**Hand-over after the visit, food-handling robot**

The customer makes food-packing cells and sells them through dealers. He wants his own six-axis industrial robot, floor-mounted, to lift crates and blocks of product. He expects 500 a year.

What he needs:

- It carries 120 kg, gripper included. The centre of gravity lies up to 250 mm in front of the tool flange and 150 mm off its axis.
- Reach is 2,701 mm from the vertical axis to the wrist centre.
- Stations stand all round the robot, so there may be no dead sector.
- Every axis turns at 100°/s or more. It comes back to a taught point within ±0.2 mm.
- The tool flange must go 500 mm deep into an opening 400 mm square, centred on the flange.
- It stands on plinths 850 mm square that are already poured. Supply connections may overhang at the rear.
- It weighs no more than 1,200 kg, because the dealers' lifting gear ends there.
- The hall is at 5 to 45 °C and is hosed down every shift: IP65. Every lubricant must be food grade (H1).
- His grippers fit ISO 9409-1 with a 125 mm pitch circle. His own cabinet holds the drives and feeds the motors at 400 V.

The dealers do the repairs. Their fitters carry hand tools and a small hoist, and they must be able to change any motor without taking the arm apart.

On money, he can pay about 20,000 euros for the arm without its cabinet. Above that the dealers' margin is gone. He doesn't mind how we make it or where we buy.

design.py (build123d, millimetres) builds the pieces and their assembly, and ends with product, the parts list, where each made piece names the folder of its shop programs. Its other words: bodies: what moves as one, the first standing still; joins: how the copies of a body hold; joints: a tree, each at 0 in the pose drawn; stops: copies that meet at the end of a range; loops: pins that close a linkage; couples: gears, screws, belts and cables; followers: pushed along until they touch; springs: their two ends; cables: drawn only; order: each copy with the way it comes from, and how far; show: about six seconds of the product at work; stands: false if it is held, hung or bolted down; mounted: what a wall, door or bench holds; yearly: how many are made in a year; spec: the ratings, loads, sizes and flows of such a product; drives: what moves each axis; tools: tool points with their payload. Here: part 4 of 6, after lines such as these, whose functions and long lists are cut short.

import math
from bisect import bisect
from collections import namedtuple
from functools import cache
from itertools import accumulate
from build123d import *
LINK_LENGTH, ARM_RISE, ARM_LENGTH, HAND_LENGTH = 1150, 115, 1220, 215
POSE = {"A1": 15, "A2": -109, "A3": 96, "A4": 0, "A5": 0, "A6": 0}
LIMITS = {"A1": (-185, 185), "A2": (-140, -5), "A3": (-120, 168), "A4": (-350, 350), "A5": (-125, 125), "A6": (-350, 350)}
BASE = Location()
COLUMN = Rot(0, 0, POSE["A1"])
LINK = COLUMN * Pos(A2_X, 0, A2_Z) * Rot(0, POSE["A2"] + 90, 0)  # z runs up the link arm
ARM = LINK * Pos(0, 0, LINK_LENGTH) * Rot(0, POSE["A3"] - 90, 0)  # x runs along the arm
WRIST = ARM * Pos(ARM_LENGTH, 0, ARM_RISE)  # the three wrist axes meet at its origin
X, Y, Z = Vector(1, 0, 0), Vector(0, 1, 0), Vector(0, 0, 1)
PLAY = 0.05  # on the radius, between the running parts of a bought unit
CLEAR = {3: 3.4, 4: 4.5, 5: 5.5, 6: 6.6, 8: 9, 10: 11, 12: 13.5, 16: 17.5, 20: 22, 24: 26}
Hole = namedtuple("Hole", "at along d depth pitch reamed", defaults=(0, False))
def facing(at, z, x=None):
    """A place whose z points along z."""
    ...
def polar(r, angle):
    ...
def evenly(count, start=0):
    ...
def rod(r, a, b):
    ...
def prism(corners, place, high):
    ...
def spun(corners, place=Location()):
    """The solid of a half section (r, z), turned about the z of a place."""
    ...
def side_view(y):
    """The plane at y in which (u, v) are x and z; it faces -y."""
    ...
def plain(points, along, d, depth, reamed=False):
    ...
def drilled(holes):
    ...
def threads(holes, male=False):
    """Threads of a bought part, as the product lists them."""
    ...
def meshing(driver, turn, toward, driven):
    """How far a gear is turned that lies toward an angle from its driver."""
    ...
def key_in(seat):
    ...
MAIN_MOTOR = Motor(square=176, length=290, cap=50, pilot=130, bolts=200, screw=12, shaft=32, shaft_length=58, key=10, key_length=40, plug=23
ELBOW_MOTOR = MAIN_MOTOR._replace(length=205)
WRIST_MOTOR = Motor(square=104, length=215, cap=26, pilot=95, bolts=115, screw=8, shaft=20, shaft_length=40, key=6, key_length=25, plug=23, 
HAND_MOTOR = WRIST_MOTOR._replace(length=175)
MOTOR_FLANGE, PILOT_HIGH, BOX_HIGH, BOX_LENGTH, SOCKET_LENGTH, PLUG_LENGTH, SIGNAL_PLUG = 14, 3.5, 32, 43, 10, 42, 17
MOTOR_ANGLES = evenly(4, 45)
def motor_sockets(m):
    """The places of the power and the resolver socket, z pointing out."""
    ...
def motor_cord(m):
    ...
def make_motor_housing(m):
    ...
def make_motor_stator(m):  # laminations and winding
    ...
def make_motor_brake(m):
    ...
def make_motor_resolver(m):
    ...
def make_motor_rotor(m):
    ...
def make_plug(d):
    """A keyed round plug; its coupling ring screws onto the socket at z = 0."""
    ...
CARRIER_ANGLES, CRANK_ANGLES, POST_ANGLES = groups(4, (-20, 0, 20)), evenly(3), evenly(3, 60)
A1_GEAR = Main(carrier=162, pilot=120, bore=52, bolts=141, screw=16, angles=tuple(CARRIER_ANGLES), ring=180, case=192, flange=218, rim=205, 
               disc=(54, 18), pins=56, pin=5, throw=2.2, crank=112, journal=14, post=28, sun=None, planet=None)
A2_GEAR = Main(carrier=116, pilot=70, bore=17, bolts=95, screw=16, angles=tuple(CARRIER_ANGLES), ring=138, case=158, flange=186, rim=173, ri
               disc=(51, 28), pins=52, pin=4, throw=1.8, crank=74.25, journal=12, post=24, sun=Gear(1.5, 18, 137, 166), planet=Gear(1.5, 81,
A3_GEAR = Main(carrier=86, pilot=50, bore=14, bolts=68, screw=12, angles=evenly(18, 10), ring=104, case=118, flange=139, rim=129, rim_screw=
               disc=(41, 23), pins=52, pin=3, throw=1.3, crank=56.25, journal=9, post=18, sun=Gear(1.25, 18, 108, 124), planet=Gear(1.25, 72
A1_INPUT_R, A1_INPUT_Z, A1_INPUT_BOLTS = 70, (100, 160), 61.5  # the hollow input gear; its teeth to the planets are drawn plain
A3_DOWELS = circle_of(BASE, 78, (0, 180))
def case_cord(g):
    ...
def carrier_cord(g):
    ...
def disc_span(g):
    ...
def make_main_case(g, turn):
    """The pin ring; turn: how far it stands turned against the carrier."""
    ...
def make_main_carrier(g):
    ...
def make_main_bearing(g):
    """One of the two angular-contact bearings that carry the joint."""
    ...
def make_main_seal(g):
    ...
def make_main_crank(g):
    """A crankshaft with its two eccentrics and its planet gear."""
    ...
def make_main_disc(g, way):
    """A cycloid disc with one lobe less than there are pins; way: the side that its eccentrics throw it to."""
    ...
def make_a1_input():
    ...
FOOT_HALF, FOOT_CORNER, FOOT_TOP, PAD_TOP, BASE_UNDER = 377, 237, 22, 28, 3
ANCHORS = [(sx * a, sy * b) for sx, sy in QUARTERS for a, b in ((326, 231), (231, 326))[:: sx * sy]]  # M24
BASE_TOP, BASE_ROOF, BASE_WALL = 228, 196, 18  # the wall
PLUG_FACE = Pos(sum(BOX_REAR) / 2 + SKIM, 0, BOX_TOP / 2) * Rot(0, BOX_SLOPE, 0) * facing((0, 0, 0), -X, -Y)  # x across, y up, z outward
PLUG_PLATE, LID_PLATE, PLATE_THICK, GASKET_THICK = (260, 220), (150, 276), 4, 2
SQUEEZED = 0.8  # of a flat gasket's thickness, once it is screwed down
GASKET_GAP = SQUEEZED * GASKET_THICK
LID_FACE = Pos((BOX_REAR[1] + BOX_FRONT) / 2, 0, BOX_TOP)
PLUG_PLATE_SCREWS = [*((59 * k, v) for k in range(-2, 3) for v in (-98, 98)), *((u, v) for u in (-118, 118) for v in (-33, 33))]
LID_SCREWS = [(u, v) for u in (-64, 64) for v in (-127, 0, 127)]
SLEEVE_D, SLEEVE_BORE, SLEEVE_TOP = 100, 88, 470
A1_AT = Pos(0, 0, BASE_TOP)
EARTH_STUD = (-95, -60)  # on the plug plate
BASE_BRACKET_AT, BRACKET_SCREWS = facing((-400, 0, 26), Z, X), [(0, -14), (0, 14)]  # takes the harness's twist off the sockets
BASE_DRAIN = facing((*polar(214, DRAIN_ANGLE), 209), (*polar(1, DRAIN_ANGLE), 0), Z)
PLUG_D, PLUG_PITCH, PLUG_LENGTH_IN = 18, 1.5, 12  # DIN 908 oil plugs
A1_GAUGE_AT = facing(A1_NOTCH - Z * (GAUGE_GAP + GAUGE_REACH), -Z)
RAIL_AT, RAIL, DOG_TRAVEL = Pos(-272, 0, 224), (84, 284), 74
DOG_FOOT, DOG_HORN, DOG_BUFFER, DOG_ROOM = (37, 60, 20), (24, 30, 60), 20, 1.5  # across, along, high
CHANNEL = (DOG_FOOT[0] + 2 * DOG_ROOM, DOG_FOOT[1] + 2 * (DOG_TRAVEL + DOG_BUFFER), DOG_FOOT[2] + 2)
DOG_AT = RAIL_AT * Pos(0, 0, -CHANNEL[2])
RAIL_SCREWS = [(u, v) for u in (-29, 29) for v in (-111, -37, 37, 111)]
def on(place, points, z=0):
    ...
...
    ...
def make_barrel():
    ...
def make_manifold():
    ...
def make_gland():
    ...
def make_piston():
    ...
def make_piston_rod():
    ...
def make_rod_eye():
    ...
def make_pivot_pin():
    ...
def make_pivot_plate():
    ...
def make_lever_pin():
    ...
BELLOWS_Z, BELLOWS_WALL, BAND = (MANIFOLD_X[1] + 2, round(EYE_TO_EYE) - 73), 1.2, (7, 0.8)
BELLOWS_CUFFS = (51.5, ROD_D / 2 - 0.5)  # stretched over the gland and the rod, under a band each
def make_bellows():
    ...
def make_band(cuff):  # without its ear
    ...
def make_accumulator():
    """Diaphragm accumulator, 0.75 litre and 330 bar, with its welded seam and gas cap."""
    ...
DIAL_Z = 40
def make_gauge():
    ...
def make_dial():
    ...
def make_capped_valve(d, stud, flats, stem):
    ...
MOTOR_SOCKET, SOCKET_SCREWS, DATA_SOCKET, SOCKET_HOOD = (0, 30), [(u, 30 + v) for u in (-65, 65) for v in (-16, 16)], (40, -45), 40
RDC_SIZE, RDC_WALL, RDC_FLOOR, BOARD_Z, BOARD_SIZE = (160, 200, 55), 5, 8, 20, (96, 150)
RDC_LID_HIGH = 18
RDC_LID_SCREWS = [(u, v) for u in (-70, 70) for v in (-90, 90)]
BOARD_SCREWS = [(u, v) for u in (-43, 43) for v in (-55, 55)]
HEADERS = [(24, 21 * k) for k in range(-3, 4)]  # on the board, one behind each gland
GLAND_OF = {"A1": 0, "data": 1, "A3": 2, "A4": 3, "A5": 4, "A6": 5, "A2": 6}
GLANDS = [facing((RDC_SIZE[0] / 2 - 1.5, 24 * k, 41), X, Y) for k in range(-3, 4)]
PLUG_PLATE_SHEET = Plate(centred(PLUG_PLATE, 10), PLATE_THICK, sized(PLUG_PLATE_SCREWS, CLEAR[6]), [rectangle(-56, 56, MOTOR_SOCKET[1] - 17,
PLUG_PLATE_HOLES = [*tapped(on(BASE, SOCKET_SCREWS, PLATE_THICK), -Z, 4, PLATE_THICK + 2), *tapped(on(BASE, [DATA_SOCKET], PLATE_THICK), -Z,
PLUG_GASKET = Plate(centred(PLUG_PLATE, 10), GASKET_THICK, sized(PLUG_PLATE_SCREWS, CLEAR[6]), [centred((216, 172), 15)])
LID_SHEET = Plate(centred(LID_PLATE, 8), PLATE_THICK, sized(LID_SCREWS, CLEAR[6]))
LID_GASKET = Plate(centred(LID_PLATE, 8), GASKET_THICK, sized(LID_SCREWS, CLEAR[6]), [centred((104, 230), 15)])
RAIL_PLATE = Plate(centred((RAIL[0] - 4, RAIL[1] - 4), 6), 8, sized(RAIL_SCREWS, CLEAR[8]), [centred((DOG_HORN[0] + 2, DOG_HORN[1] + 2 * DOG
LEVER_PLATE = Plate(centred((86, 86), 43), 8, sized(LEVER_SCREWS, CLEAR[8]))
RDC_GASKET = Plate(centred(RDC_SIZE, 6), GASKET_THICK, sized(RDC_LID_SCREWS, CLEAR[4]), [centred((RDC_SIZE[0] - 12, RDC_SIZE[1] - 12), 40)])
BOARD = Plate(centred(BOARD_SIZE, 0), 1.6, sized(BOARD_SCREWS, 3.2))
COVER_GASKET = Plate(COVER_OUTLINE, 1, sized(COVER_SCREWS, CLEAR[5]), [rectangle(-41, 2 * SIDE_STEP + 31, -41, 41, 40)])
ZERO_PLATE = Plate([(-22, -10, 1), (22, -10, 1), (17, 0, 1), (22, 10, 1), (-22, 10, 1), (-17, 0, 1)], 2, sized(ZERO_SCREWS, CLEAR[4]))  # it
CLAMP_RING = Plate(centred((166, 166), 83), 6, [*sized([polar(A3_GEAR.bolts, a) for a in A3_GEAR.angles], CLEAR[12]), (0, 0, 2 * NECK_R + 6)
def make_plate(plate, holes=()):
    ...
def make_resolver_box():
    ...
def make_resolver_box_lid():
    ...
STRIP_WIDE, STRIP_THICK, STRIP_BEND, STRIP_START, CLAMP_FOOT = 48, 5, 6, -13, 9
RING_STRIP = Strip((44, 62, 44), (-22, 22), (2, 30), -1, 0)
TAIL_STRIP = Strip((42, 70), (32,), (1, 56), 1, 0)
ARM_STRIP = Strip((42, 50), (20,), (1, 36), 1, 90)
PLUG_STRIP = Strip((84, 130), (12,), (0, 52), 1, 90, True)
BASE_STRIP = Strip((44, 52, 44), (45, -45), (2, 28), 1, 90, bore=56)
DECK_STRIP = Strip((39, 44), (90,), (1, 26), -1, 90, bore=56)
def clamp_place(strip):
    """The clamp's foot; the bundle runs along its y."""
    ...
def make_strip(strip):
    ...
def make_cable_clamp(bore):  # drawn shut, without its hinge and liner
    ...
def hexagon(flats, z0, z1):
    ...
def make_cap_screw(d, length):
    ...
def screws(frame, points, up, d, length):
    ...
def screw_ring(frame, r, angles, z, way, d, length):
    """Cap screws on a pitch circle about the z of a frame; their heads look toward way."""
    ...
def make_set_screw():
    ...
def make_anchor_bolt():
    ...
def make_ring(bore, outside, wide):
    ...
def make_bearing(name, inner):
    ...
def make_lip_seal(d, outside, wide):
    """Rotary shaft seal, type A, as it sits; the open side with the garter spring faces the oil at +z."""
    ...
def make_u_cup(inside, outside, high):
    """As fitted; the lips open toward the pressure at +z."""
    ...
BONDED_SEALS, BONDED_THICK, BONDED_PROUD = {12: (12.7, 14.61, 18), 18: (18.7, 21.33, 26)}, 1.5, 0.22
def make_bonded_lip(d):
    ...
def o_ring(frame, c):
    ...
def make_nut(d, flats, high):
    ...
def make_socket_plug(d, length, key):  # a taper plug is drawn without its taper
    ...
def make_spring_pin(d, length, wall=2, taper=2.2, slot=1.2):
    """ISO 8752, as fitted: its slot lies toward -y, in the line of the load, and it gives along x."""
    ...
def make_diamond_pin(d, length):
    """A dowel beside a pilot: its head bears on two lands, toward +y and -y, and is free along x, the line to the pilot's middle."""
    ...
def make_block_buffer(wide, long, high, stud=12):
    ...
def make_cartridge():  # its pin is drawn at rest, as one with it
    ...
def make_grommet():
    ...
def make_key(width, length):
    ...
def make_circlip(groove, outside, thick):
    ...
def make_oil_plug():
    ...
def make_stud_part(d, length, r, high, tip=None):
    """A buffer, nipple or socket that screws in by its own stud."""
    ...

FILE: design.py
@cache
def make_cable_gland(d=16, bore=8):
    with BuildPart() as gland:
        add([spun([(0, -8), (d / 2, -8), (d / 2, 0), (d / 2 + 1, 0), (d / 2 + 1, 18), (d / 2 - 2, 22), (0, 22)]), hexagon(d + 3, 0, 5)])
        add(rod(bore / 2, (0, 0, -9), (0, 0, 23)), mode=Mode.SUBTRACT)
    return gland.part


def make_motor_socket():
    """Heavy-duty connector, size 24 B, in its bulkhead housing; the cables leave its rear hood through seals."""
    with BuildPart() as socket:
        add([prism(centred((140, 43), 4), BASE, 4), prism(centred((120, 43), 5), Pos(0, 0, 4), 25), prism(centred((108, 32), 2), Pos(0, 0, -SOCKET_HOOD), SOCKET_HOOD)])
        add(prism(centred((112, 35), 3), Pos(0, 0, 18), 12), mode=Mode.SUBTRACT)
        add(drilled(plain([(u, v - MOTOR_SOCKET[1], 4) for u, v in SOCKET_SCREWS], -Z, CLEAR[4], 4)), mode=Mode.SUBTRACT)
    return socket.part

# ---------------------------------------------------------------- where the units stand
MAIN_GEARS = {"A1": A1_GEAR, "A2": A2_GEAR, "A3": A3_GEAR}
CARRIER_AT = {"A1": BASE * A1_AT, "A2": COLUMN * A2_AT, "A3": ARM * A3_AT}
CASE_AT = {"A1": COLUMN * A1_AT, "A2": LINK * A2_ON_LINK, "A3": LINK * A3_ON_LINK}
CASE_TURN = {"A1": POSE["A1"], "A2": -90 - POSE["A2"], "A3": POSE["A3"] - 90}
SPINE, SIDE, FAR = WRIST * ALONG, WRIST * NEAR, WRIST * ACROSS
SHAFT_AT = {axis: SPINE * at for axis, at in PINION_AT.items()}
MOTORS = {"A1": MAIN_MOTOR, "A2": MAIN_MOTOR, "A3": ELBOW_MOTOR, "A4": WRIST_MOTOR, "A5": WRIST_MOTOR, "A6": HAND_MOTOR}
MOTOR_AT = {"A1": COLUMN * A1_MOTOR_AT, "A2": COLUMN * A2_MOTOR_AT, "A3": ARM * A3_MOTOR_AT, **{axis: ARM * at for axis, at in WRIST_MOTOR_AT.items()}}
ROTOR_AT = {
    "A1": MOTOR_AT["A1"] * Rot(0, 0, -meshing(A1_WHEEL, 0, 180, A1_PINION)),
    **{axis: CARRIER_AT[axis] * Pos(0, 0, z) for axis, (_, z) in SUN_SHAFTS.items()},
    **{axis: at * Pos(0, 0, ARM_REAR - ARM_LENGTH) for axis, at in SHAFT_AT.items()},
}
SOCKET_AT = {axis: [MOTOR_AT[axis] * s for s in motor_sockets(m)] for axis, m in MOTORS.items()}
AXLES, CROSSES = [SIDE, WRIST * IDLER_AT * Pos(SIDE_STEP, 0, 0)], [WRIST * CROSS_1, WRIST * CROSS_2]
REAR_EYE, ROD_EYE, PISTON_AT = BALANCER * NEAR, BALANCER * Pos(EYE_TO_EYE, 0, 0) * NEAR, CYLINDER * Pos(0, 0, PISTON_Z)
BRACKETS = [(COLUMN * RING_BRACKET_AT, RING_STRIP), (COLUMN * TAIL_BRACKET_AT, TAIL_STRIP), (ARM * CLAMP_AT, ARM_STRIP), (ARM * PLUG_BRACKET_AT, PLUG_STRIP), (BASE_BRACKET_AT, BASE_STRIP), (COLUMN * DECK_BRACKET_AT, DECK_STRIP)]
CLAMPS = [at * clamp_place(strip) for at, strip in BRACKETS]
RDC, PANEL = COLUMN * RDC_AT, PLUG_FACE * Pos(0, 0, GASKET_GAP + PLATE_THICK)
COVER_AT = WRIST * Pos(0, -SQUEEZED * COVER_GASKET.thick, 0)
SMALL_PORTS, LARGE_PORTS, SEALED = [BALANCER * GAUGE_AT, BALANCER * VALVE_AT], [BALANCER * at for at in PORTS], Pos(0, 0, BONDED_THICK)
GAUGES = [COLUMN * A2_GAUGE_AT, ARM * A3_GAUGE_AT, A1_GAUGE_AT, SPINE * A4_GAUGE_AT]
OIL_PLUGS = [*[COLUMN * Pos(p) for p in A1_PLUGS], *[LINK * p for p in LINK_PLUGS[2:]], *[SPINE * p for p in HOUSING_PLUGS], WRIST * BODY_PLUG]
TAPER_PLUGS = [COLUMN * A1_DRAIN, *[LINK * p for p in LINK_PLUGS[:2]], BASE_DRAIN]  # on cast faces: they seal in the thread
BEARING_AT = {
    "6204": [at * Pos(0, 0, FRONT_BEARING[axis]) for axis, at in SHAFT_AT.items()],
    "6004": [at * Pos(0, 0, REAR_BEARING) for at in SHAFT_AT.values()],
    "6805": [SPINE * Pos(0, 0, A4_INPUT_END)],
    "6005": [SPINE * Pos(0, 0, -A5_BEVEL.back - 12)],
    "6809": [SIDE * Pos(0, 0, SWIVEL_BEARING)],
    "7202": [at * Pos(0, 0, z) for at in AXLES for z in CROSS_BEARINGS],
    "6201": [WRIST * IDLER_AT * Pos(0, 0, IDLER_BEARING)],
    "NA6908": [at * Pos(0, 0, -BEARING_HALF) for at in (REAR_EYE, ROD_EYE)],
}


def crank_places(axis):
    return [CARRIER_AT[axis] * Pos(*polar(MAIN_GEARS[axis].crank, a), 0) for a in CRANK_ANGLES]


def disc_places(axis):
    g = MAIN_GEARS[axis]
    return [(CARRIER_AT[axis] * Pos(way * g.throw, 0, z), way) for way, z in ((1, g.disc[0]), (-1, disc_span(g)[1] - g.disc[1]))]


def bearing_places(axis):
    g = MAIN_GEARS[axis]
    return [CASE_AT[axis] * Pos(0, 0, z) for z in (g.flange_z[0] + 9, disc_span(g)[1] + 1)]


def case_screws(axis, length):
    g = MAIN_GEARS[axis]
    return screw_ring(CASE_AT[axis], g.rim, g.rim_angles, g.flange_z[0], -1, g.rim_screw, length)


def carrier_screws(axis, grip, length):
    g = MAIN_GEARS[axis]
    return screw_ring(CARRIER_AT[axis], g.bolts, g.angles, -grip, -1, g.screw, length)


def motor_screws(*axes):
    return [s for a in axes for s in screw_ring(MOTOR_AT[a], MOTORS[a].bolts / 2, MOTOR_ANGLES, -MOTOR_FLANGE, -1, MOTORS[a].screw, 30)]


def way(place, local=Z):
    return (place * Pos(local)).position - place.position


def spot(place, x, y, z):
    return tuple((place * Pos(x, y, z)).position)


# ---------------------------------------------------------------- cable set
POWER_D, SIGNAL_D, EARTH_D, LAY, STRAND_STEP = 12, 8, 5, 640, 56  # diameters; length of one twist; distance between a cable's points
FRAMES = {"base": BASE, "column": COLUMN, "link": LINK, "arm": ARM}


def run(body, *points):
    return [(body, Vector(spot(FRAMES[body], *p))) for p in points]


def through_clamp(body, place, sense, bore=RING_STRIP.bore):
    return [(body, Vector(spot(place, 0, sense * y, CLAMP_FOOT + bore / 2))) for y in (-14, 14)]


def lead(body, place, *heights):
    """Straight out of a plug or gland."""
    return [(body, Vector(spot(place, 0, 0, z))) for z in heights]


def bundle(path):
    """Even stations along the middle of a bundle: body, place, and the length so far."""
    middle = Edge.make_spline([p for _, p in path])
    count, across, stations = round(middle.length / STRAND_STEP), Y, []
    for k in range(count + 1):
        at, along = middle @ (k / count), middle % (k / count)
        across = (across - along * across.dot(along)).normalized()
        stations.append((min(path, key=lambda q: (q[1] - at).length)[0], facing(at, along, across), k * middle.length / count))
    return stations


def strand(stations, r, angle):
    return [(body, Vector(spot(place, *polar(r, angle + 360 * s / LAY), 0))) for body, place, s in stations]


def cable(d, path, finish="black rubber"):
    points = [p for _, p in path]
    legs = [(b - a).normalized() / (b - a).length for a, b in zip(points, points[1:])]
    return dict(d=d, finish=finish, through=[[body, tuple(p), tuple((a + b).normalized())] for (body, p), a, b in zip(path, legs[:1] + legs, legs + legs[-1:])])


# From the connector box through the tunnel and the sleeve, round the A1 motor, along the ring and up inside the link arm to the arm's underside.
TRUNK = bundle([
    *run("base", (-345, 0, 116)),
    *through_clamp("base", CLAMPS[4], -1, BASE_STRIP.bore),
    *run("base", (-205, 0, 100), (-110, 0, 90), (-25, 0, 125), (0, 0, 200)),
    *run("column", (0, 0, 380), (0, 0, 450)),
    *through_clamp("column", CLAMPS[5], -1, DECK_STRIP.bore),
    *run("column", (-4, -20, 575), (-30, -72, 610), (-90, -115, 605), (-165, -117, 585), (-240, -106, 565), (-282, -52, 525)),
    *lead("column", COLUMN * HARNESS_PORT, 28, -20),
    *run("column", (-334, -8, 380), (-368, -14, 364), (-388, -48, 370)),
    *through_clamp("column", CLAMPS[1], -1),
    *run("column", (-378, -190, 376), (-318, -285, 385), (-230, -340, 385), (-120, -345, 385)),
    *through_clamp("column", CLAMPS[0], -1),
    *run("column", (110, -312, 380), (206, -280, 388), (269, -262, 437), (305, -255, 508)),
    *run("link", (-10, -252, -40), (-48, -228, 120)),
    *through_clamp("link", LINK * LINK_CLAMPS[0], 1),
    *run("link", (-52, -212, 420), (-14, -236, 700)),
    *through_clamp("link", LINK * LINK_CLAMPS[1], 1),
    *run("link", (-14, -220, 1030), (-26, -222, 1120)),
    *run("arm", (12, -240, 32), (90, -244, 78), (180, -215, 112)),
    *through_clamp("arm", CLAMPS[2], 1),
    *run("arm", (322, -158, 92), (332, -140, 30), (322, -92, -24), (313, -30, -38)),
    *through_clamp("arm", CLAMPS[3], -1),
])
FLANK = bundle(run("arm", (296, 92, -44), (252, 132, -24), (214, 152, 50), (150, 150, 130), (50, 146, 162), (-50, 146, 165), (-130, 150, 150)))
SLEEVE_END, PORT, AT_FOOT, AT_TIE = [min(range(len(TRUNK)), key=lambda k: (TRUNK[k][1].position - p).length)
                                     for _, p in run("column", (0, 0, 540), HARNESS_PORT.position + Z * 30, (269, -262, 437)) + run("arm", (328, -110, -8))]
POWER_LAY = {"A1": (21, 45), "A2": (21, 225), "A3": (8.6, 0), "A4": (8.6, 90), "A5": (8.6, 180), "A6": (8.6, 270)}
SIGNAL_LAY, EARTH_LAY, BOND_LAY, DATA_LAY = {"A3": (16, 45), "A4": (16, 135), "A5": (16, 225), "A6": (16, 315)}, (17.5, 0), (17.5, 180), (16, 135)
# The last stretch of each motor's two cables, and how far the resolver cable runs beside the power cable.
TAILS = {
    "A2": ("column", [(40, 62, 590), (112, 128, 575), (168, 205, 590), (200, 272, 655), (255, 335, 722), (312, 336, 747)], (-6, 0, -14)),
    "A3": ("arm", [(296, 115, -48), (252, 180, -60), (186, 245, -70), (115, 296, -80), (46, 316, -95), (0, 305, -103)], (22, -10, -8)),
    "A4": ("arm", [(-176, 150, 85), (-182, 128, 0), (-178, 55, -32), (-172, -32, -18), (-170, -66, 44), (-184, -68, 87)], (-13, 0, 0)),
    "A5": ("arm", [(-185, 136, 157)], (0, 3, 22)),
    "A6": ("arm", [(-168, 176, 118), (-160, 190, 66), (-132, 155, 44), (-150, 117, 49)], (0, 6, 22)),
}


def tail(axis, signal):
    body, points, beside = TAILS[axis]
    lay = (SIGNAL_LAY if signal else POWER_LAY).get(axis)
    flank = strand(FLANK, *lay) if axis in WRIST_MOTOR_AT else []
    return flank + run(body, *[Vector(p) + Vector(beside) * signal for p in points]) + lead(body, SOCKET_AT[axis][signal], PLUG_LENGTH + 12, PLUG_LENGTH)


def from_gland(name):
    """From its header on the board, out through the gland."""
    (x, y), gland = HEADERS[GLAND_OF[name]], GLANDS[GLAND_OF[name]]
    inside = [(x, y, BOARD_Z + BOARD.thick + 1), (x + 10, y, 38), (x + 30, (y + gland.position.Y) / 2, 43)]
    return [("column", Vector(spot(RDC, *p))) for p in inside] + lead("column", RDC * gland, -8, 12, 26)


def power_cable(axis):
    start = lead("base", PANEL * Pos(MOTOR_SOCKET[0] + 16 * list(MOTORS).index(axis) - 40, MOTOR_SOCKET[1], 0), -SOCKET_HOOD, -SOCKET_HOOD - 24)
    if axis == "A1":
        rest = run("column", (26, 16, 620), (38, 15, 690), (28, 14, 738), (-4, 14, 753), (-35, 14, 739)) + lead("column", SOCKET_AT[axis][0], PLUG_LENGTH + 12, PLUG_LENGTH)
    return cable(POWER_D, start + strand(TRUNK[: SLEEVE_END + 1] if axis in ("A1", "A2") else TRUNK, *POWER_LAY[axis]) + (rest if axis == "A1" else tail(axis, False)))


def resolver_cable(axis):
    y = RDC_AT.position.Y + GLANDS[GLAND_OF[axis]].position.Y
    if axis == "A1":
        rest = run("column", (-240, -92, 712), (-150, -108, 722), (-75, -84, 736), (-48, -40, 734)) + lead("column", SOCKET_AT[axis][1], PLUG_LENGTH + 10, PLUG_LENGTH)
    elif axis == "A2":
        rest = run("column", (-255, 84, 690), (-200, 112, 625), (-90, 116, 565), (20, 105, 545)) + tail(axis, True)[1:]
    else:
        rest = run("column", (-264, y, 690), (-262, y, 630), (-292, 0.6 * y, 545)) + strand(TRUNK[PORT:], *SIGNAL_LAY[axis]) + tail(axis, True)
    return cable(SIGNAL_D, from_gland(axis) + rest)


def under_screw(body, k, screw):
    """To a lug under one of a bracket's screws, whose thread is bare."""
    return lead(body, BRACKETS[k][0] * Pos(*BRACKET_SCREWS[screw], 0), STRIP_THICK + 24, STRIP_THICK + 8)


def earth_wire(path):
    return cable(EARTH_D, path, "#d8d21e rubber")


FROM_EARTH_BOLT = lead("base", PANEL * Pos(*EARTH_STUD, 0), -16, -50)
CABLES = [
    *[power_cable(axis) for axis in MOTORS],
    *[resolver_cable(axis) for axis in MOTORS],
    cable(SIGNAL_D, lead("base", PANEL * Pos(*DATA_SOCKET, 0), -10, -45) + strand(TRUNK[: PORT - 2], *DATA_LAY) + run("column", (-262, -72, 600), (-263, -55, 685)) + from_gland("data")[::-1]),
    earth_wire(FROM_EARTH_BOLT + strand(TRUNK[:-1], *EARTH_LAY) + under_screw("arm", 3, 0)[1:]),
    earth_wire(FROM_EARTH_BOLT + under_screw("base", 4, 1)),
    earth_wire(FROM_EARTH_BOLT + strand(TRUNK[: PORT + 2], *BOND_LAY) + under_screw("column", 1, 1)),
    earth_wire(under_screw("column", 1, 0)[::-1] + strand(TRUNK[PORT + 6 : AT_FOOT + 1], *BOND_LAY) + lead("link", LINK * LINK_EARTH, 36, 6)),
]


if __name__ == "__main__":
    assembly = Compound(children=[
        BASE * make_base(),  # Base-1
        *[Pos(x, y, PAD_TOP) * make_ring(25, 44, 4) for x, y in ANCHORS],  # Anchor washer
        *[Pos(x, y, PAD_TOP + 4) * make_anchor_bolt() for x, y in ANCHORS],  # Anchor bolt
        BASE * make_cable_sleeve(),  # Cable sleeve-1
        PLUG_FACE * make_plate(PLUG_GASKET),  # Plug plate gasket-1
        PLUG_FACE * Pos(0, 0, GASKET_GAP) * make_plate(PLUG_PLATE_SHEET, PLUG_PLATE_HOLES),  # Plug plate-1
        *screws(PANEL, on(BASE, PLUG_PLATE_SCREWS), Z, 6, 16),  # Plug plate screw
        PANEL * Pos(*MOTOR_SOCKET, 0) * make_motor_socket(),  # Motor socket-1
        *screws(PANEL, on(BASE, SOCKET_SCREWS, 4), Z, 4, 8),  # Socket screw
        PANEL * Pos(*DATA_SOCKET, 0) * make_stud_part(20, 10, 13, 25),  # Data socket-1
        *screws(PANEL, on(BASE, [EARTH_STUD]), Z, 8, 16),  # Earth bolt
        PANEL * Pos(*EARTH_STUD, -PLATE_THICK - 6.8) * make_nut(8, 13, 6.8),  # Earth nut-1
        LID_FACE * make_plate(LID_GASKET),  # Box lid gasket-1
        LID_FACE * Pos(0, 0, GASKET_GAP) * make_plate(LID_SHEET),  # Box lid-1
        *screws(LID_FACE, on(BASE, LID_SCREWS, GASKET_GAP + PLATE_THICK), Z, 6, 16),  # Box lid screw
        DOG_AT * make_stop_dog(),  # Stop dog-1
        *[DOG_AT * facing((0, way * CHANNEL[1] / 2, DOG_FOOT[2] / 2), Y * -way, X) * make_block_buffer(DOG_FOOT[0] - 1, DOG_FOOT[2], DOG_BUFFER, 0) for way in (1, -1)],  # Dog buffer
        RAIL_AT * make_plate(RAIL_PLATE),  # Rail plate-1
        *screws(RAIL_AT, on(BASE, RAIL_SCREWS, RAIL_PLATE.thick), Z, 8, 20),  # Rail plate screw
        COLUMN * make_column(),  # Column-1
        LINK * make_link_arm(),  # Link arm-1
        LINK * LINK_EARTH * make_cap_screw(6, 8),  # Link earth screw-1
        ARM * make_arm(),  # Arm-1
        CASE_AT["A1"] * make_main_case(A1_GEAR, CASE_TURN["A1"]),  # A1 reducer case-1
        CARRIER_AT["A1"] * make_main_carrier(A1_GEAR),  # A1 reducer carrier-1
        *[at * make_main_crank(A1_GEAR) for at in crank_places("A1")],  # A1 reducer crank
        *[at * make_main_disc(A1_GEAR, way) for at, way in disc_places("A1")],  # A1 reducer disc
        *[at * make_main_bearing(A1_GEAR) for at in bearing_places("A1")],  # A1 reducer bearing
        CASE_AT["A1"] * Pos(0, 0, A1_GEAR.flange_z[0]) * make_main_seal(A1_GEAR),  # A1 reducer seal-1
        *case_screws("A1", 45),  # A1 case screw
        *carrier_screws("A1", BASE_TOP - BASE_ROOF, 55),  # A1 carrier screw
        o_ring(CASE_AT["A1"], case_cord(A1_GEAR)),  # A1 case O-ring-1
        o_ring(CARRIER_AT["A1"], carrier_cord(A1_GEAR)),  # A1 carrier O-ring-1
        CASE_AT["A1"] * make_a1_input(),  # A1 reducer input-1
        CASE_AT["A1"] * make_a1_wheel(),  # A1 wheel-1
        *screw_ring(CASE_AT["A1"], A1_INPUT_BOLTS, evenly(8), A1_WHEEL_WEB, 1, 6, 25),  # A1 wheel screw
        ROTOR_AT["A1"] * make_a1_pinion(),  # A1 pinion-1
        COLUMN * SLEEVE_SEAL_AT * make_lip_seal(SLEEVE_D, 120, 12),  # Sleeve seal-1
        CASE_AT["A2"] * make_main_case(A2_GEAR, CASE_TURN["A2"]),  # A2 reducer case-1
        CARRIER_AT["A2"] * make_main_carrier(A2_GEAR),  # A2 reducer carrier-1
        *[at * make_main_crank(A2_GEAR) for at in crank_places("A2")],  # A2 reducer crank
        *[at * make_main_disc(A2_GEAR, way) for at, way in disc_places("A2")],  # A2 reducer disc
        *[at * make_main_bearing(A2_GEAR) for at in bearing_places("A2")],  # A2 reducer bearing
        CASE_AT["A2"] * Pos(0, 0, A2_GEAR.flange_z[0]) * make_main_seal(A2_GEAR),  # A2 reducer seal-1
        *case_screws("A2", 45),  # A2 case screw
        *carrier_screws("A2", CHEEK_SEAT - CHEEK_FACE - 18, 50),  # A2 carrier screw
        o_ring(CASE_AT["A2"], case_cord(A2_GEAR)),  # A2 case O-ring-1
        o_ring(CARRIER_AT["A2"], carrier_cord(A2_GEAR)),  # A2 carrier O-ring-1
        CARRIER_AT["A2"] * make_sun_shaft("A2"),  # A2 sun shaft-1
        CASE_AT["A3"] * make_main_case(A3_GEAR, CASE_TURN["A3"]),  # A3 reducer case-1
        CARRIER_AT["A3"] * make_main_carrier(A3_GEAR),  # A3 reducer carrier-1
        *[at * make_main_crank(A3_GEAR) for at in crank_places("A3")],  # A3 reducer crank
        *[at * make_main_disc(A3_GEAR, way) for at, way in disc_places("A3")],  # A3 reducer disc
        *[at * make_main_bearing(A3_GEAR) for at in bearing_places("A3")],  # A3 reducer bearing
        CASE_AT["A3"] * Pos(0, 0, A3_GEAR.flange_z[0]) * make_main_seal(A3_GEAR),  # A3 reducer seal-1
        *case_screws("A3", 35),  # A3 case screw
        *carrier_screws("A3", ARM_INNER - ARM_FACE + CLAMP_RING.thick, 50),  # A3 carrier screw
        *[CARRIER_AT["A3"] * Pos(p - Z * 16) * make_spring_pin(10, 32) for p in A3_DOWELS],  # A3 dowel
        o_ring(CASE_AT["A3"], case_cord(A3_GEAR)),  # A3 case O-ring-1
        o_ring(CARRIER_AT["A3"], carrier_cord(A3_GEAR)),  # A3 carrier O-ring-1
        CARRIER_AT["A3"] * make_sun_shaft("A3"),  # A3 sun shaft-1
        *[ROTOR_AT[axis] * facing(SET_SCREW.at, Y) * make_set_screw() for axis in MAIN_GEARS],  # Set screw
        ARM * side_view(ARM_INNER + CLAMP_RING.thick) * make_plate(CLAMP_RING),  # Clamp ring-1
        ARM * MOTOR_FLANGE_AT * make_motor_flange(),  # A3 motor flange-1
        o_ring(ARM * MOTOR_FLANGE_AT, NECK_CORD),  # Neck O-ring-1
        o_ring(ARM * MOTOR_FLANGE_AT, FLANGE_CORD),  # Motor flange O-ring-1
        *screw_ring(ARM * MOTOR_FLANGE_AT, FLANGE_BOLTS, FLANGE_ANGLES, 9, -1, 8, 25),  # Motor flange screw
        *[MOTOR_AT[axis] * make_motor_housing(MAIN_MOTOR) for axis in ("A1", "A2")],  # Main motor housing
        *[MOTOR_AT[axis] * make_motor_stator(MAIN_MOTOR) for axis in ("A1", "A2")],  # Main motor stator

        *[MOTOR_AT[axis] * make_motor_brake(MAIN_MOTOR) for axis in ("A1", "A2")],  # Main motor brake
        *[MOTOR_AT[axis] * make_motor_resolver(MAIN_MOTOR) for axis in ("A1", "A2")],  # Main motor resolver
        *[ROTOR_AT[axis] * make_motor_rotor(MAIN_MOTOR) for axis in ("A1", "A2")],  # Main motor rotor
        MOTOR_AT["A3"] * make_motor_housing(ELBOW_MOTOR),  # Elbow motor housing-1
        MOTOR_AT["A3"] * make_motor_stator(ELBOW_MOTOR),  # Elbow motor stator-1
        MOTOR_AT["A3"] * make_motor_brake(ELBOW_MOTOR),  # Elbow motor brake-1
        MOTOR_AT["A3"] * make_motor_resolver(ELBOW_MOTOR),  # Elbow motor resolver-1
        ROTOR_AT["A3"] * make_motor_rotor(ELBOW_MOTOR),  # Elbow motor rotor-1
        *[MOTOR_AT[axis] * make_motor_housing(WRIST_MOTOR) for axis in ("A4", "A5")],  # Wrist motor housing
        *[MOTOR_AT[axis] * make_motor_stator(WRIST_MOTOR) for axis in ("A4", "A5")],  # Wrist motor stator
        *[MOTOR_AT[axis] * make_motor_brake(WRIST_MOTOR) for axis in ("A4", "A5")],  # Wrist motor brake
        *[MOTOR_AT[axis] * make_motor_resolver(WRIST_MOTOR) for axis in ("A4", "A5")],  # Wrist motor resolver
        *[ROTOR_AT[axis] * make_motor_rotor(WRIST_MOTOR) for axis in ("A4", "A5")],  # Wrist motor rotor
        MOTOR_AT["A6"] * make_motor_housing(HAND_MOTOR),  # Hand motor housing-1
        MOTOR_AT["A6"] * make_motor_stator(HAND_MOTOR),  # Hand motor stator-1
        MOTOR_AT["A6"] * make_motor_brake(HAND_MOTOR),  # Hand motor brake-1
        MOTOR_AT["A6"] * make_motor_resolver(HAND_MOTOR),  # Hand motor resolver-1
        ROTOR_AT["A6"] * make_motor_rotor(HAND_MOTOR),  # Hand motor rotor-1
        *[o_ring(MOTOR_AT[axis], motor_cord(MAIN_MOTOR)) for axis in MAIN_GEARS],  # Main motor O-ring
        *[o_ring(MOTOR_AT[axis], motor_cord(WRIST_MOTOR)) for axis in WRIST_MOTOR_AT],  # Wrist motor O-ring
        *motor_screws("A1", "A2", "A3"),  # Main motor screw
        *motor_screws("A4", "A5", "A6"),  # Wrist motor screw
        *[power * make_plug(MAIN_MOTOR.plug) for power, _ in SOCKET_AT.values()],  # Power plug
        *[signal * make_plug(SIGNAL_PLUG) for _, signal in SOCKET_AT.values()],  # Resolver plug
        *[at * Pos(TUBE_ENDS[0].position) * make_drive_shaft() for at in SHAFT_AT.values()],  # Drive shaft
        *[at * end * make_coupling(PINION_D) for at in SHAFT_AT.values() for end in SHAFT_ENDS],  # Coupling
        *[at * end * make_coupling(DRIVE_SHAFT_D) for at in SHAFT_AT.values() for end in TUBE_ENDS],  # Tube coupling
        *[at * end * make_spider() for at in SHAFT_AT.values() for end in SHAFT_ENDS],  # Coupling spider
        SPINE * make_input_housing(),  # Input housing-1
        o_ring(SPINE, HOUSING_CORD),  # Input housing O-ring-1
        SPINE * Rot(0, 0, NOSE_DOWEL) * facing((A4_RIM, 0, HOUSING_Z[0] + 12), -Z) * make_diamond_pin(8, 24),  # Input housing dowel-1
        *screw_ring(SPINE, A4_RIM, NOSE_ANGLES, A4_FLANGE_END, 1, 8, 180),  # Input housing screw
        SHAFT_AT["A4"] * make_pinion_shaft("A4"),  # A4 pinion shaft-1
        SHAFT_AT["A5"] * make_pinion_shaft("A5"),  # A5 pinion shaft-1
        SHAFT_AT["A6"] * make_pinion_shaft("A6"),  # A6 pinion shaft-1
        *[at * key_in(PINION_KEY) * make_key(6, 20) for at in SHAFT_AT.values()],  # Pinion key
        *[at * Pos(0, 0, -8) * make_lip_seal(PINION_D, 35, 7) for at in BEARING_AT["6204"]],  # Pinion seal
        *[at * Pos(0, 0, -1.2) * make_circlip(19, 23.2, 1.2) for at in BEARING_AT["6004"]],  # Pinion circlip
        *[at * make_bearing("6204", True) for at in BEARING_AT["6204"]],  # Pinion bearing inner ring
        *[at * make_bearing("6204", False) for at in BEARING_AT["6204"]],  # Pinion bearing outer ring
        *[at * make_bearing("6004", True) for at in BEARING_AT["6004"]],  # Rear pinion bearing inner ring
        *[at * make_bearing("6004", False) for at in BEARING_AT["6004"]],  # Rear pinion bearing outer ring
        SPINE * make_a4_case(),  # A4 reducer case-1
        SPINE * make_a4_carrier(),  # A4 reducer carrier-1
        SPINE * make_a4_input(),  # A4 reducer input-1
        o_ring(SPINE, A4_CASE_CORD),  # A4 case O-ring-1
        o_ring(SPINE, A4_CORD),  # A4 carrier O-ring-1
        *screw_ring(SPINE, A4_RIM, A4_CASE_ANGLES, A4_FLANGE_END, 1, 8, 50),  # A4 case screw
        WRIST * make_wrist_body(),  # Wrist body-1
        WRIST * ZERO_PLATE_AT * make_plate(ZERO_PLATE),  # Zero plate-1
        *screws(WRIST * ZERO_PLATE_AT, on(BASE, ZERO_SCREWS, ZERO_PLATE.thick), Z, 4, 8),  # Zero plate screw
        *screw_ring(SPINE, A4_BOLTS, A4_ANGLES, BODY_FLANGE, 1, 8, 40),  # Wrist body screw
        SPINE * Pos(0, 0, GEAR_PLANES["A4"]) * make_wheel("A4"),  # A4 wheel-1
        SPINE * Pos(0, 0, GEAR_PLANES["A4"] - A4_CIRCLIP[2]) * make_circlip(*A4_CIRCLIP),  # A4 wheel circlip-1
        SPINE * Pos(0, 0, GEAR_PLANES["A5"]) * make_wheel("A5"),  # A5 wheel-1
        SPINE * Pos(0, 0, GEAR_PLANES["A6"]) * make_wheel("A6"),  # A6 wheel-1
        SPINE * make_a5_tube(),  # A5 tube-1
        *[at * key_in(seat) * make_key(5, 16) for at, seat in (*((SPINE, k) for k in TUBE_KEYS), (WRIST * A5_INPUT_AT, A5_INPUT_KEY))],  # Tube key
        *[at * make_bearing("6805", True) for at in BEARING_AT["6805"]],  # Rear tube bearing inner ring
        *[at * make_bearing("6805", False) for at in BEARING_AT["6805"]],  # Rear tube bearing outer ring
        *[at * make_bearing("6005", True) for at in BEARING_AT["6005"]],  # Front tube bearing inner ring
        *[at * make_bearing("6005", False) for at in BEARING_AT["6005"]],  # Front tube bearing outer ring
        *[SPINE * Pos(0, 0, z) * make_ring(INNER_D + 2 * PLAY, NEEDLE_D, NEEDLE_LENGTH) for z in NEEDLES],  # Needle bearing
        SPINE * make_a6_shaft(),  # A6 shaft-1
        WRIST * BACKWARD * Pos(0, 0, A6_DRIVER.back) * make_ring(*THRUST_WASHER),  # Thrust washer-1
        SPINE * key_in(INNER_KEYS[0]) * make_key(4, 16),  # Long key-1
        *[at * key_in(CROSS_KEYS[1]) * make_key(5, 16) for at in CROSSES],  # Side gear key
        *[at * key_in(seat) * make_key(4, 10) for at, seat in ((SPINE, INNER_KEYS[1]), *((c, CROSS_KEYS[0]) for c in CROSSES))],  # Short key
        SPINE * Pos(0, 0, BODY_FRONT - 11) * make_ring(0, FRONT_CAP[0] + 0.3, FRONT_CAP[1]),  # End cap-1
        *[WRIST * at * make_bevel(A5_BEVEL) for at in (BACKWARD, A5_INPUT_AT)],  # A5 mitre gear
        FAR * Pos(0, 0, A5_BEVEL.back) * make_ring(TUBE_D, 35, SHIM),  # A5 shim-1
        FAR * make_a5_case(),  # A5 reducer case-1
        FAR * make_a5_carrier(),  # A5 reducer carrier-1
        WRIST * A5_INPUT_AT * make_a5_input(),  # A5 reducer input-1
        WRIST * A5_INPUT_AT * before_bevel(A5_BEVEL, 0) * make_ring(*A5_END_WASHER),  # A5 gear washer-1
        WRIST * A5_INPUT_AT * before_bevel(A5_BEVEL, A5_END_WASHER[2]) * make_cap_screw(6, 16),  # A5 gear screw-1
        o_ring(FAR, A5_CORD),  # A5 carrier O-ring-1
        *screw_ring(FAR, A5_BOLTS, A5_ANGLES, DISC_BACK, -1, 8, 35),  # A5 carrier screw
        WRIST * make_swivel_housing(),  # Swivel housing-1
        FAR * make_a5_cap(),  # A5 cap-1
        *screw_ring(FAR, A5_RIM, A5_RIM_ANGLES, CAP_RIM, 1, 6, 30),  # A5 case screw
        *[at * make_bearing("6809", True) for at in BEARING_AT["6809"]],  # Swivel bearing inner ring
        *[at * make_bearing("6809", False) for at in BEARING_AT["6809"]],  # Swivel bearing outer ring
        WRIST * facing((0, -HUB_R, 0), Y) * make_lip_seal(*SWIVEL_SEAL),  # Swivel seal-1
        WRIST * BACKWARD * make_bevel(A6_DRIVER),  # A6 driving mitre gear-1
        *[at * make_bevel(A6_BEVEL) for at in (*CROSSES, WRIST * A6_GEAR_AT)],  # A6 mitre gear
        *[at * make_axle_sleeve() for at in AXLES],  # Axle sleeve
        *[o_ring(at, AXLE_CORD) for at in AXLES],  # Axle O-ring
        *[s for at in AXLES for s in screw_ring(at, SLEEVE_BOLTS, MOTOR_ANGLES, SLEEVE_Z[2], 1, 4, 12)],  # Axle screw
        *[at * make_bearing("7202", True) for at in BEARING_AT["7202"]],  # Cross bearing inner ring
        *[at * make_bearing("7202", False) for at in BEARING_AT["7202"]],  # Cross bearing outer ring
        *[at * make_cross_shaft() for at in CROSSES],  # Cross shaft
        *[at * Pos(0, 0, CROSS_COLLAR) * make_ring(CROSS_D, 21, SHIM) for at in CROSSES],  # Cross shaft shim
        *[at * make_bearing_spacer() for at in CROSSES],  # Bearing spacer
        *[at * make_side_gear() for at in CROSSES],  # Side gear
        *[at * Pos(0, 0, SIDE_GEAR.end) * make_ring(*END_WASHER) for at in CROSSES],  # Side gear washer
        *[at * Pos(0, 0, SIDE_GEAR.end + END_WASHER[2]) * make_cap_screw(6, 16) for at in CROSSES],  # Side gear screw
        WRIST * IDLER_AT * make_idler_pin(),  # Idler pin-1
        WRIST * IDLER_AT * Rot(0, 0, IDLER_TURN) * make_idler(),  # Idler-1
        *[at * make_bearing("6201", True) for at in BEARING_AT["6201"]],  # Idler bearing inner ring
        *[at * make_bearing("6201", False) for at in BEARING_AT["6201"]],  # Idler bearing outer ring
        WRIST * IDLER_AT * Pos(0, 0, IDLER_BEARING + 10) * make_circlip(11.5, 15, 1),  # Idler circlip-1
        WRIST * side_view(COVER_FACE) * make_plate(COVER_GASKET),  # Side cover gasket-1
        COVER_AT * make_side_cover(),  # Side cover-1
        *screws(COVER_AT, on(side_view(COVER_SEAT), COVER_SCREWS), -Y, 5, 20),  # Side cover screw
        SPINE * make_a6_case(),  # A6 reducer case-1
        SPINE * make_a6_carrier(),  # A6 reducer carrier-1
        WRIST * A6_INPUT_AT * make_a6_input(),  # A6 reducer input-1
        WRIST * A6_INPUT_AT * key_in(A6_INPUT_KEY) * make_key(4, 12),  # A6 input key-1
        WRIST * A6_GEAR_AT * before_bevel(A6_BEVEL, 0) * make_ring(*A6_END_WASHER),  # A6 gear washer-1
        WRIST * A6_GEAR_AT * before_bevel(A6_BEVEL, A6_END_WASHER[2]) * make_cap_screw(4, 12),  # A6 gear screw-1
        SPINE * Pos(0, 0, 2 * SIDE_STEP + A6_BEVEL.back) * make_ring(INNER_D, 18, SHIM),  # A6 shim-1
        o_ring(SPINE, A6_CORD),  # A6 case O-ring-1
        *screw_ring(SPINE, A6_RIM, A6_RIM_ANGLES, A6_FLANGE_END, 1, 6, 45),  # A6 case screw
        *[SPINE * Rot(0, 0, a) * facing((r, 0, z - 10 * up), Z * up) * make_diamond_pin(6, 20) for r, a, z, up in ((A6_RIM, HEAD_DOWEL, HEAD_FACE, 1), (A6_BOLTS, A6_ZERO, A6_FACE, -1))],  # A6 dowel
        SPINE * make_tool_flange(),  # Tool flange-1
        *screw_ring(SPINE, A6_BOLTS, A6_ANGLES, TOOL_SEAT, 1, 8, 25),  # Tool flange screw
        REAR_EYE * make_rear_eye(),  # Rear eye-1
        CYLINDER * make_barrel_cap(),  # Barrel cap-1
        CYLINDER * make_barrel(),  # Barrel-1
        BALANCER * make_manifold(),  # Manifold-1
        CYLINDER * make_gland(),  # Gland-1
        o_ring(CYLINDER, GLAND_CORD),  # Gland O-ring-1
        CYLINDER * facing((0, 0, GLAND_SEAL + 8), -Z) * make_u_cup(ROD_D, 45, 7),  # Rod seal-1
        *screw_ring(CYLINDER, GLAND_BOLTS, MOTOR_ANGLES, GLAND_END, 1, 10, 35),  # Gland screw
        PISTON_AT * make_piston(),  # Piston-1
        PISTON_AT * Pos(0, 0, 26.5) * make_u_cup(50, BORE_D, 7),  # Piston seal-1
        o_ring(PISTON_AT, PISTON_CORD),  # Piston O-ring-1
        *screws(PISTON_AT, [(0, 0, 21)], -Z, 20, 50),  # Piston screw
        PISTON_AT * Pos(0, 0, PISTON_LENGTH) * make_piston_rod(),  # Piston rod-1
        ROD_EYE * make_rod_eye(),  # Rod eye-1
        ROD_EYE * facing((-ROD_SOCKET + STUD_IN_EYE, 0, 0), X) * make_socket_plug(20, STUD_LENGTH, 10),  # Rod stud-1
        *[ROD_EYE * facing((0, 0, way * BEARING_HALF), Z * way) * make_ring(*EYE_WASHER) for way in (1, -1)],  # Eye washer
        CYLINDER * Pos(0, 0, BELLOWS_Z[0]) * make_bellows(),  # Bellows-1
        CYLINDER * Pos(0, 0, BELLOWS_Z[0] + 0.5) * make_band(BELLOWS_CUFFS[0]),  # Gland band-1
        CYLINDER * Pos(0, 0, BELLOWS_Z[1] - BAND[0] - 0.5) * make_band(BELLOWS_CUFFS[1]),  # Rod band-1
        *[at * make_bearing("NA6908", True) for at in BEARING_AT["NA6908"]],  # Eye bearing inner ring
        *[at * make_bearing("NA6908", False) for at in BEARING_AT["NA6908"]],  # Eye bearing outer ring
        *[at * make_ring(*BONDED_SEALS[18][1:], BONDED_THICK) for at in LARGE_PORTS],  # Port seal ring
        *[at * make_bonded_lip(18) for at in LARGE_PORTS],  # Port seal lip
        *[at * make_ring(*BONDED_SEALS[12][1:], BONDED_THICK) for at in SMALL_PORTS],  # Bonded seal ring
        *[at * make_bonded_lip(12) for at in SMALL_PORTS],  # Bonded seal lip
        *[at * SEALED * make_accumulator() for at in LARGE_PORTS],  # Accumulator
        SMALL_PORTS[0] * SEALED * make_gauge(),  # Pressure gauge-1
        SMALL_PORTS[0] * SEALED * Pos(0, 0, DIAL_Z) * NEAR * make_dial(),  # Gauge dial-1
        SMALL_PORTS[1] * SEALED * make_capped_valve(12, 12, 24, 9),  # Filling valve-1
        CYLINDER * VENT_AT * make_capped_valve(8, 8, 11, 26),  # Breather-1
        COLUMN * PIVOT_AT * make_pivot_pin(),  # Pivot pin-1
        COLUMN * PIVOT_AT * Pos(0, 0, PIN_END) * make_pivot_plate(),  # Pivot plate-1
        *screws(COLUMN * PIVOT_AT * Pos(0, 0, PIN_END + 13), PLATE_SCREWS, Z, 10, 30),  # Pivot plate screw
        LINK * LEVER_AT * make_lever_pin(),  # Lever pin-1
        LINK * LEVER_AT * make_plate(LEVER_PLATE),  # Lever plate-1
        *screws(LINK * LEVER_AT, on(BASE, LEVER_SCREWS, LEVER_PLATE.thick), Z, 8, 20),  # Lever pin screw
        REAR_EYE * NIPPLE_AT * make_stud_part(6, 5.5, 4, 10, 2.5),  # Grease nipple-1
        ROD_EYE * ROD_NIPPLE_AT * make_stud_part(6, 5.5, 4, 3),  # Flush nipple-1
        RDC * make_resolver_box(),  # Resolver box-1
        *screws(RDC, on(BASE, RDC_FEET, RDC_FLOOR - 2), Z, 6, 16),  # Resolver box screw
        RDC * Pos(0, 0, BOARD_Z) * make_plate(BOARD),  # Resolver board-1
        *screws(RDC, on(BASE, BOARD_SCREWS, BOARD_Z + BOARD.thick), Z, 3, 8),  # Board screw
        *[RDC * at * make_cable_gland() for at in GLANDS],  # Cable gland
        RDC * Pos(0, 0, RDC_SIZE[2]) * make_plate(RDC_GASKET),  # Resolver box gasket-1
        RDC * Pos(0, 0, RDC_SIZE[2] + GASKET_GAP) * make_resolver_box_lid(),  # Resolver box lid-1
        *screws(RDC, on(BASE, RDC_LID_SCREWS, RDC_SIZE[2] + GASKET_GAP + RDC_LID_HIGH), Z, 4, 30),  # Resolver lid screw
        COLUMN * RING_BRACKET_AT * make_strip(RING_STRIP),  # Ring bracket-1
        COLUMN * TAIL_BRACKET_AT * make_strip(TAIL_STRIP),  # Tail bracket-1
        ARM * CLAMP_AT * make_strip(ARM_STRIP),  # Arm bracket-1
        ARM * PLUG_BRACKET_AT * make_strip(PLUG_STRIP),  # Plug bracket-1
        BASE_BRACKET_AT * make_strip(BASE_STRIP),  # Base bracket-1
        COLUMN * DECK_BRACKET_AT * make_strip(DECK_STRIP),  # Deck bracket-1
        *[s for at, _ in BRACKETS for s in screws(at, on(BASE, BRACKET_SCREWS, STRIP_THICK), Z, 8, 16)],  # Bracket screw

        *[at * make_cable_clamp(RING_STRIP.bore) for at in (*CLAMPS[:4], *(LINK * c for c in LINK_CLAMPS))],  # Cable clamp
        *[at * make_cable_clamp(BASE_STRIP.bore) for at in CLAMPS[4:]],  # Base cable clamp
        *[s for at in CLAMPS for s in screws(at, [(0, 0, -STRIP_THICK)], -Z, 6, 12)],  # Clamp screw
        *[s for at in LINK_CLAMPS for s in screws(LINK * at, [(0, 0, -CLAMP_POST)], -Z, 6, 70)],  # Link clamp screw
        COLUMN * HARNESS_PORT * make_grommet(),  # Grommet-1
        TRUNK[AT_TIE][1] * Pos(0, 0, -2.5) * make_ring(40, 43, 5),  # Cable tie-1
        *[at * make_oil_plug() for at in OIL_PLUGS],  # Oil plug
        *[at * make_socket_plug(PLUG_D, 10, 8) for at in TAPER_PLUGS],  # Taper plug
        *[WRIST * at * make_socket_plug(10, 8, 5) for at in SWIVEL_PLUGS],  # Swivel plug
        *[COLUMN * at * make_block_buffer(*A2_BUFFER) for at in A2_STOPS],  # Buffer
        *[ARM * at * make_block_buffer(*A3_BUFFER) for at in A3_STOPS],  # Elbow buffer
        *[WRIST * at * make_stud_part(6, 8, A5_BUFFER[0] / 2, A5_BUFFER[1]) for at in A5_STOPS],  # Swivel buffer
        *[at * make_cartridge() for at in GAUGES],  # Gauge cartridge
    ])


# ---------------------------------------------------------------- the product
GREY, BLACK, YELLOW, STEEL = "#c9c9ce paint", "#1c1d20 paint", "#e8d21c plastic", "steel"
IRON, ALUMINIUM, BAR_ALUMINIUM, SHEET, RUBBER = "ductile iron", "aluminium A356", "aluminium 6061-T6", "steel DC01", "rubber EPDM"
GEAR_STEEL, ALLOY_STEEL, C45, S355 = "case-hardening steel 16MnCr5", "alloy steel 42CrMo4", "steel C45", "structural steel S355"
# N m that each reducer bears: rated, while speeding up, and as a tilting moment (twice that for a moment)
BEARS = {"A1": (4900, 12250, 16000), "A2": (7000, 17500, 13500), "A3": (3200, 8000, 6000), "A4": (1500, 3000, 2500), "A5": (1100, 2200, 1600), "A6": (650, 1100, 1000)}
REDUCER = {axis: f"{name}, {BEARS[axis][0]} N m, with {'main bearings' if axis in MAIN_GEARS else 'output bearing'} for {BEARS[axis][2]} N m of tilt, and seal" for axis, name in {
    "A1": "hollow-shaft cycloidal reducer 436 x 135, 57 to 1",
    "A2": "two-stage cycloidal reducer 372 x 152, 234 to 1",
    "A3": "two-stage cycloidal reducer 278 x 121, 208 to 1",
    "A4": "hollow-shaft cycloidal reducer 240 x 70, 51 to 1",
    "A5": "cycloidal reducer 182 x 75, 53 to 1",
    "A6": "two-stage cycloidal reducer 180 x 54, 81 to 1",
}.items()}
COUPLING = "backlash-free plug-in jaw coupling, size 19, 21 N m (42 peak)"
SERVO = {axis: f"AC servomotor {name}, 4600 rpm, with 24 V brake of {brake} N m, resolver, winding temperature sensor, shaft seal and H1 bearing grease" for axis, name, brake in (
    ("A1", "176, 400 V 5.5 kW, 36 N m at stall (75 peak)", 36),
    ("A3", "176 short, 400 V 4.5 kW, 22 N m at stall (55 peak)", 36),
    ("A4", "104, 400 V 2.2 kW, 8 N m at stall (22 peak)", 12),
    ("A6", "104 short, 400 V 1.6 kW, 6 N m at stall (16 peak)", 12),
)}
SPUR = {axis: wheel.teeth / pinion.teeth for axis, (pinion, wheel) in WRIST_STAGES.items()}
# motor, its copy, stall and peak torque of the motor, ratio, degrees a second; the controller holds each drive to what its reducer bears
DRIVES = {
    "A1": ("Main", 1, 36, 75, (A1_GEAR.pins + 1) * A1_WHEEL.teeth / A1_PINION.teeth, 120),
    "A2": ("Main", 2, 36, 75, A2_GEAR.pins * A2_GEAR.planet.teeth / A2_GEAR.sun.teeth, 115),
    "A3": ("Elbow", 1, 22, 55, A3_GEAR.pins * A3_GEAR.planet.teeth / A3_GEAR.sun.teeth, 120),
    "A4": ("Wrist", 1, 8, 22, SPUR["A4"] * WRIST_RATIOS["A4"], 190),
    "A5": ("Wrist", 2, 8, 22, SPUR["A5"] * WRIST_RATIOS["A5"], 180),
    "A6": ("Hand", 1, 6, 16, SPUR["A6"] * WRIST_RATIOS["A6"], 260),
}
EFFICIENCY = 0.85
COUPLED = {"A5": {"with": "A4"}, "A6": {"with": "A5"}}  # the A6 motor is turned along with A4 as well
CARRIED_BY = {"A1": "base", "A2": "column", "A3": "arm"}
WRIST_ROTORS = {"A4": "Wrist motor rotor-1", "A5": "Wrist motor rotor-2", "A6": "Hand motor rotor-1"}


def copies(name, first, last):
    return [f"{name}-{k}" for k in range(first, last + 1)]


def made(folder, material, finish):
    return dict(folder=folder, material=material, finish=finish)


def cap_screw(d, length, finish="blackened steel"):
    """Class 12.9 at the joints, 8.8 elsewhere; like the set screws, fitted with food-grade thread locker."""
    return dict(bought=f"ISO4762 M{d}x{length}", finish=finish)


def stud(d, length, pitch):
    return threads([Hole(Vector(), -Z, d, length, pitch)], True)


def put(names, direction=None, travel=None, path=None):
    return {"put": names, **({"from": tuple(direction), "travel": travel} if travel else {}), **({"path": [tuple(move) for move in path]} if path else {})}


def hinge(name, on, moves, place, axis=Z):
    limits = {"range": [end - POSE[name] for end in LIMITS[name]]} if name in LIMITS else {}
    return dict(name=name, type="hinge", on=on, moves=moves, at=tuple(place.position), axis=tuple(way(place, axis)), **limits)


def couple(follows, drive, ratio, driven, driver, unit=False):
    return dict(follows=follows, drive=drive, ratio=ratio, between=[driven, driver], **({"unit": True} if unit else {}))


def reducer_joints(axis):
    cranks = [hinge(f"{axis} crank {k}", CARRIED_BY[axis], f"{axis} crank {k}", at) for k, at in enumerate(crank_places(axis), 1)]
    return cranks + [hinge(f"{axis} disc {k}", f"{axis} crank 1", f"{axis} disc {k}", at * Pos(MAIN_GEARS[axis].crank, 0, 0)) for k, (at, _) in enumerate(disc_places(axis), 1)]


def reducer_couples(axis, sense):
    """The pin ring rolls the discs round, and the discs turn the cranks."""
    held = "carrier" if CARRIED_BY[axis] == "arm" else "case"
    discs = [couple(f"{axis} disc {k}", axis, -sense * MAIN_GEARS[axis].pins, f"{axis} reducer disc-{k}", f"{axis} reducer {held}-1", True) for k in (1, 2)]
    return discs + [couple(f"{axis} crank {k}", f"{axis} disc 1", -1, f"{axis} reducer crank-{k}", f"{axis} reducer disc-1", True) for k in (1, 2, 3)]


product = {
    "name": "Six-axis industrial robot, 120 kg, 2701 mm",
    "yearly": 500,
    "pieces": {
        # base
        "Base": made("base", IRON, BLACK),
        "Anchor washer": dict(bought="ISO7089 M24", finish="zinc steel"),
        "Anchor bolt": dict(bought="floor anchor bolt M24", finish="zinc steel", threads=stud(24, PAD_TOP + 4, 3)),
        "Cable sleeve": made("cable_sleeve", C45, STEEL),
        "Plug plate gasket": made("plug_plate_gasket", RUBBER, "black rubber"),
        "Plug plate": made("plug_plate", SHEET, BLACK),
        "Plug plate screw": cap_screw(6, 16),
        "Motor socket": dict(bought="heavy-duty connector X30, size 24 B bulkhead housing, 6 x 3 poles 40 A (80 A peak) 690 V, 12 brake contacts, PE, with gasket and sealed rear hood, IP65", finish="grey aluminium", grams=560),
        "Socket screw": cap_screw(4, 8),
        "Data socket": dict(bought="round panel connector X31, M20, 12 poles, 24 V 2 A and data, with O-ring, potted at the rear, IP67", finish="nickel", grams=70, threads=stud(20, 10, 1.5)),
        "Earth bolt": cap_screw(8, 16, "zinc steel"),
        "Earth nut": dict(bought="ISO4032 M8", finish="zinc steel"),
        "Box lid gasket": made("box_lid_gasket", RUBBER, "black rubber"),
        "Box lid": made("box_lid", SHEET, BLACK),
        "Box lid screw": cap_screw(6, 16),
        "Stop dog": made("stop_dog", ALLOY_STEEL, "blackened steel"),
        "Dog buffer": dict(bought="polyurethane buffer block 36 x 20 x 20, 95 Shore A", finish="black rubber", grams=17, material="TPU"),
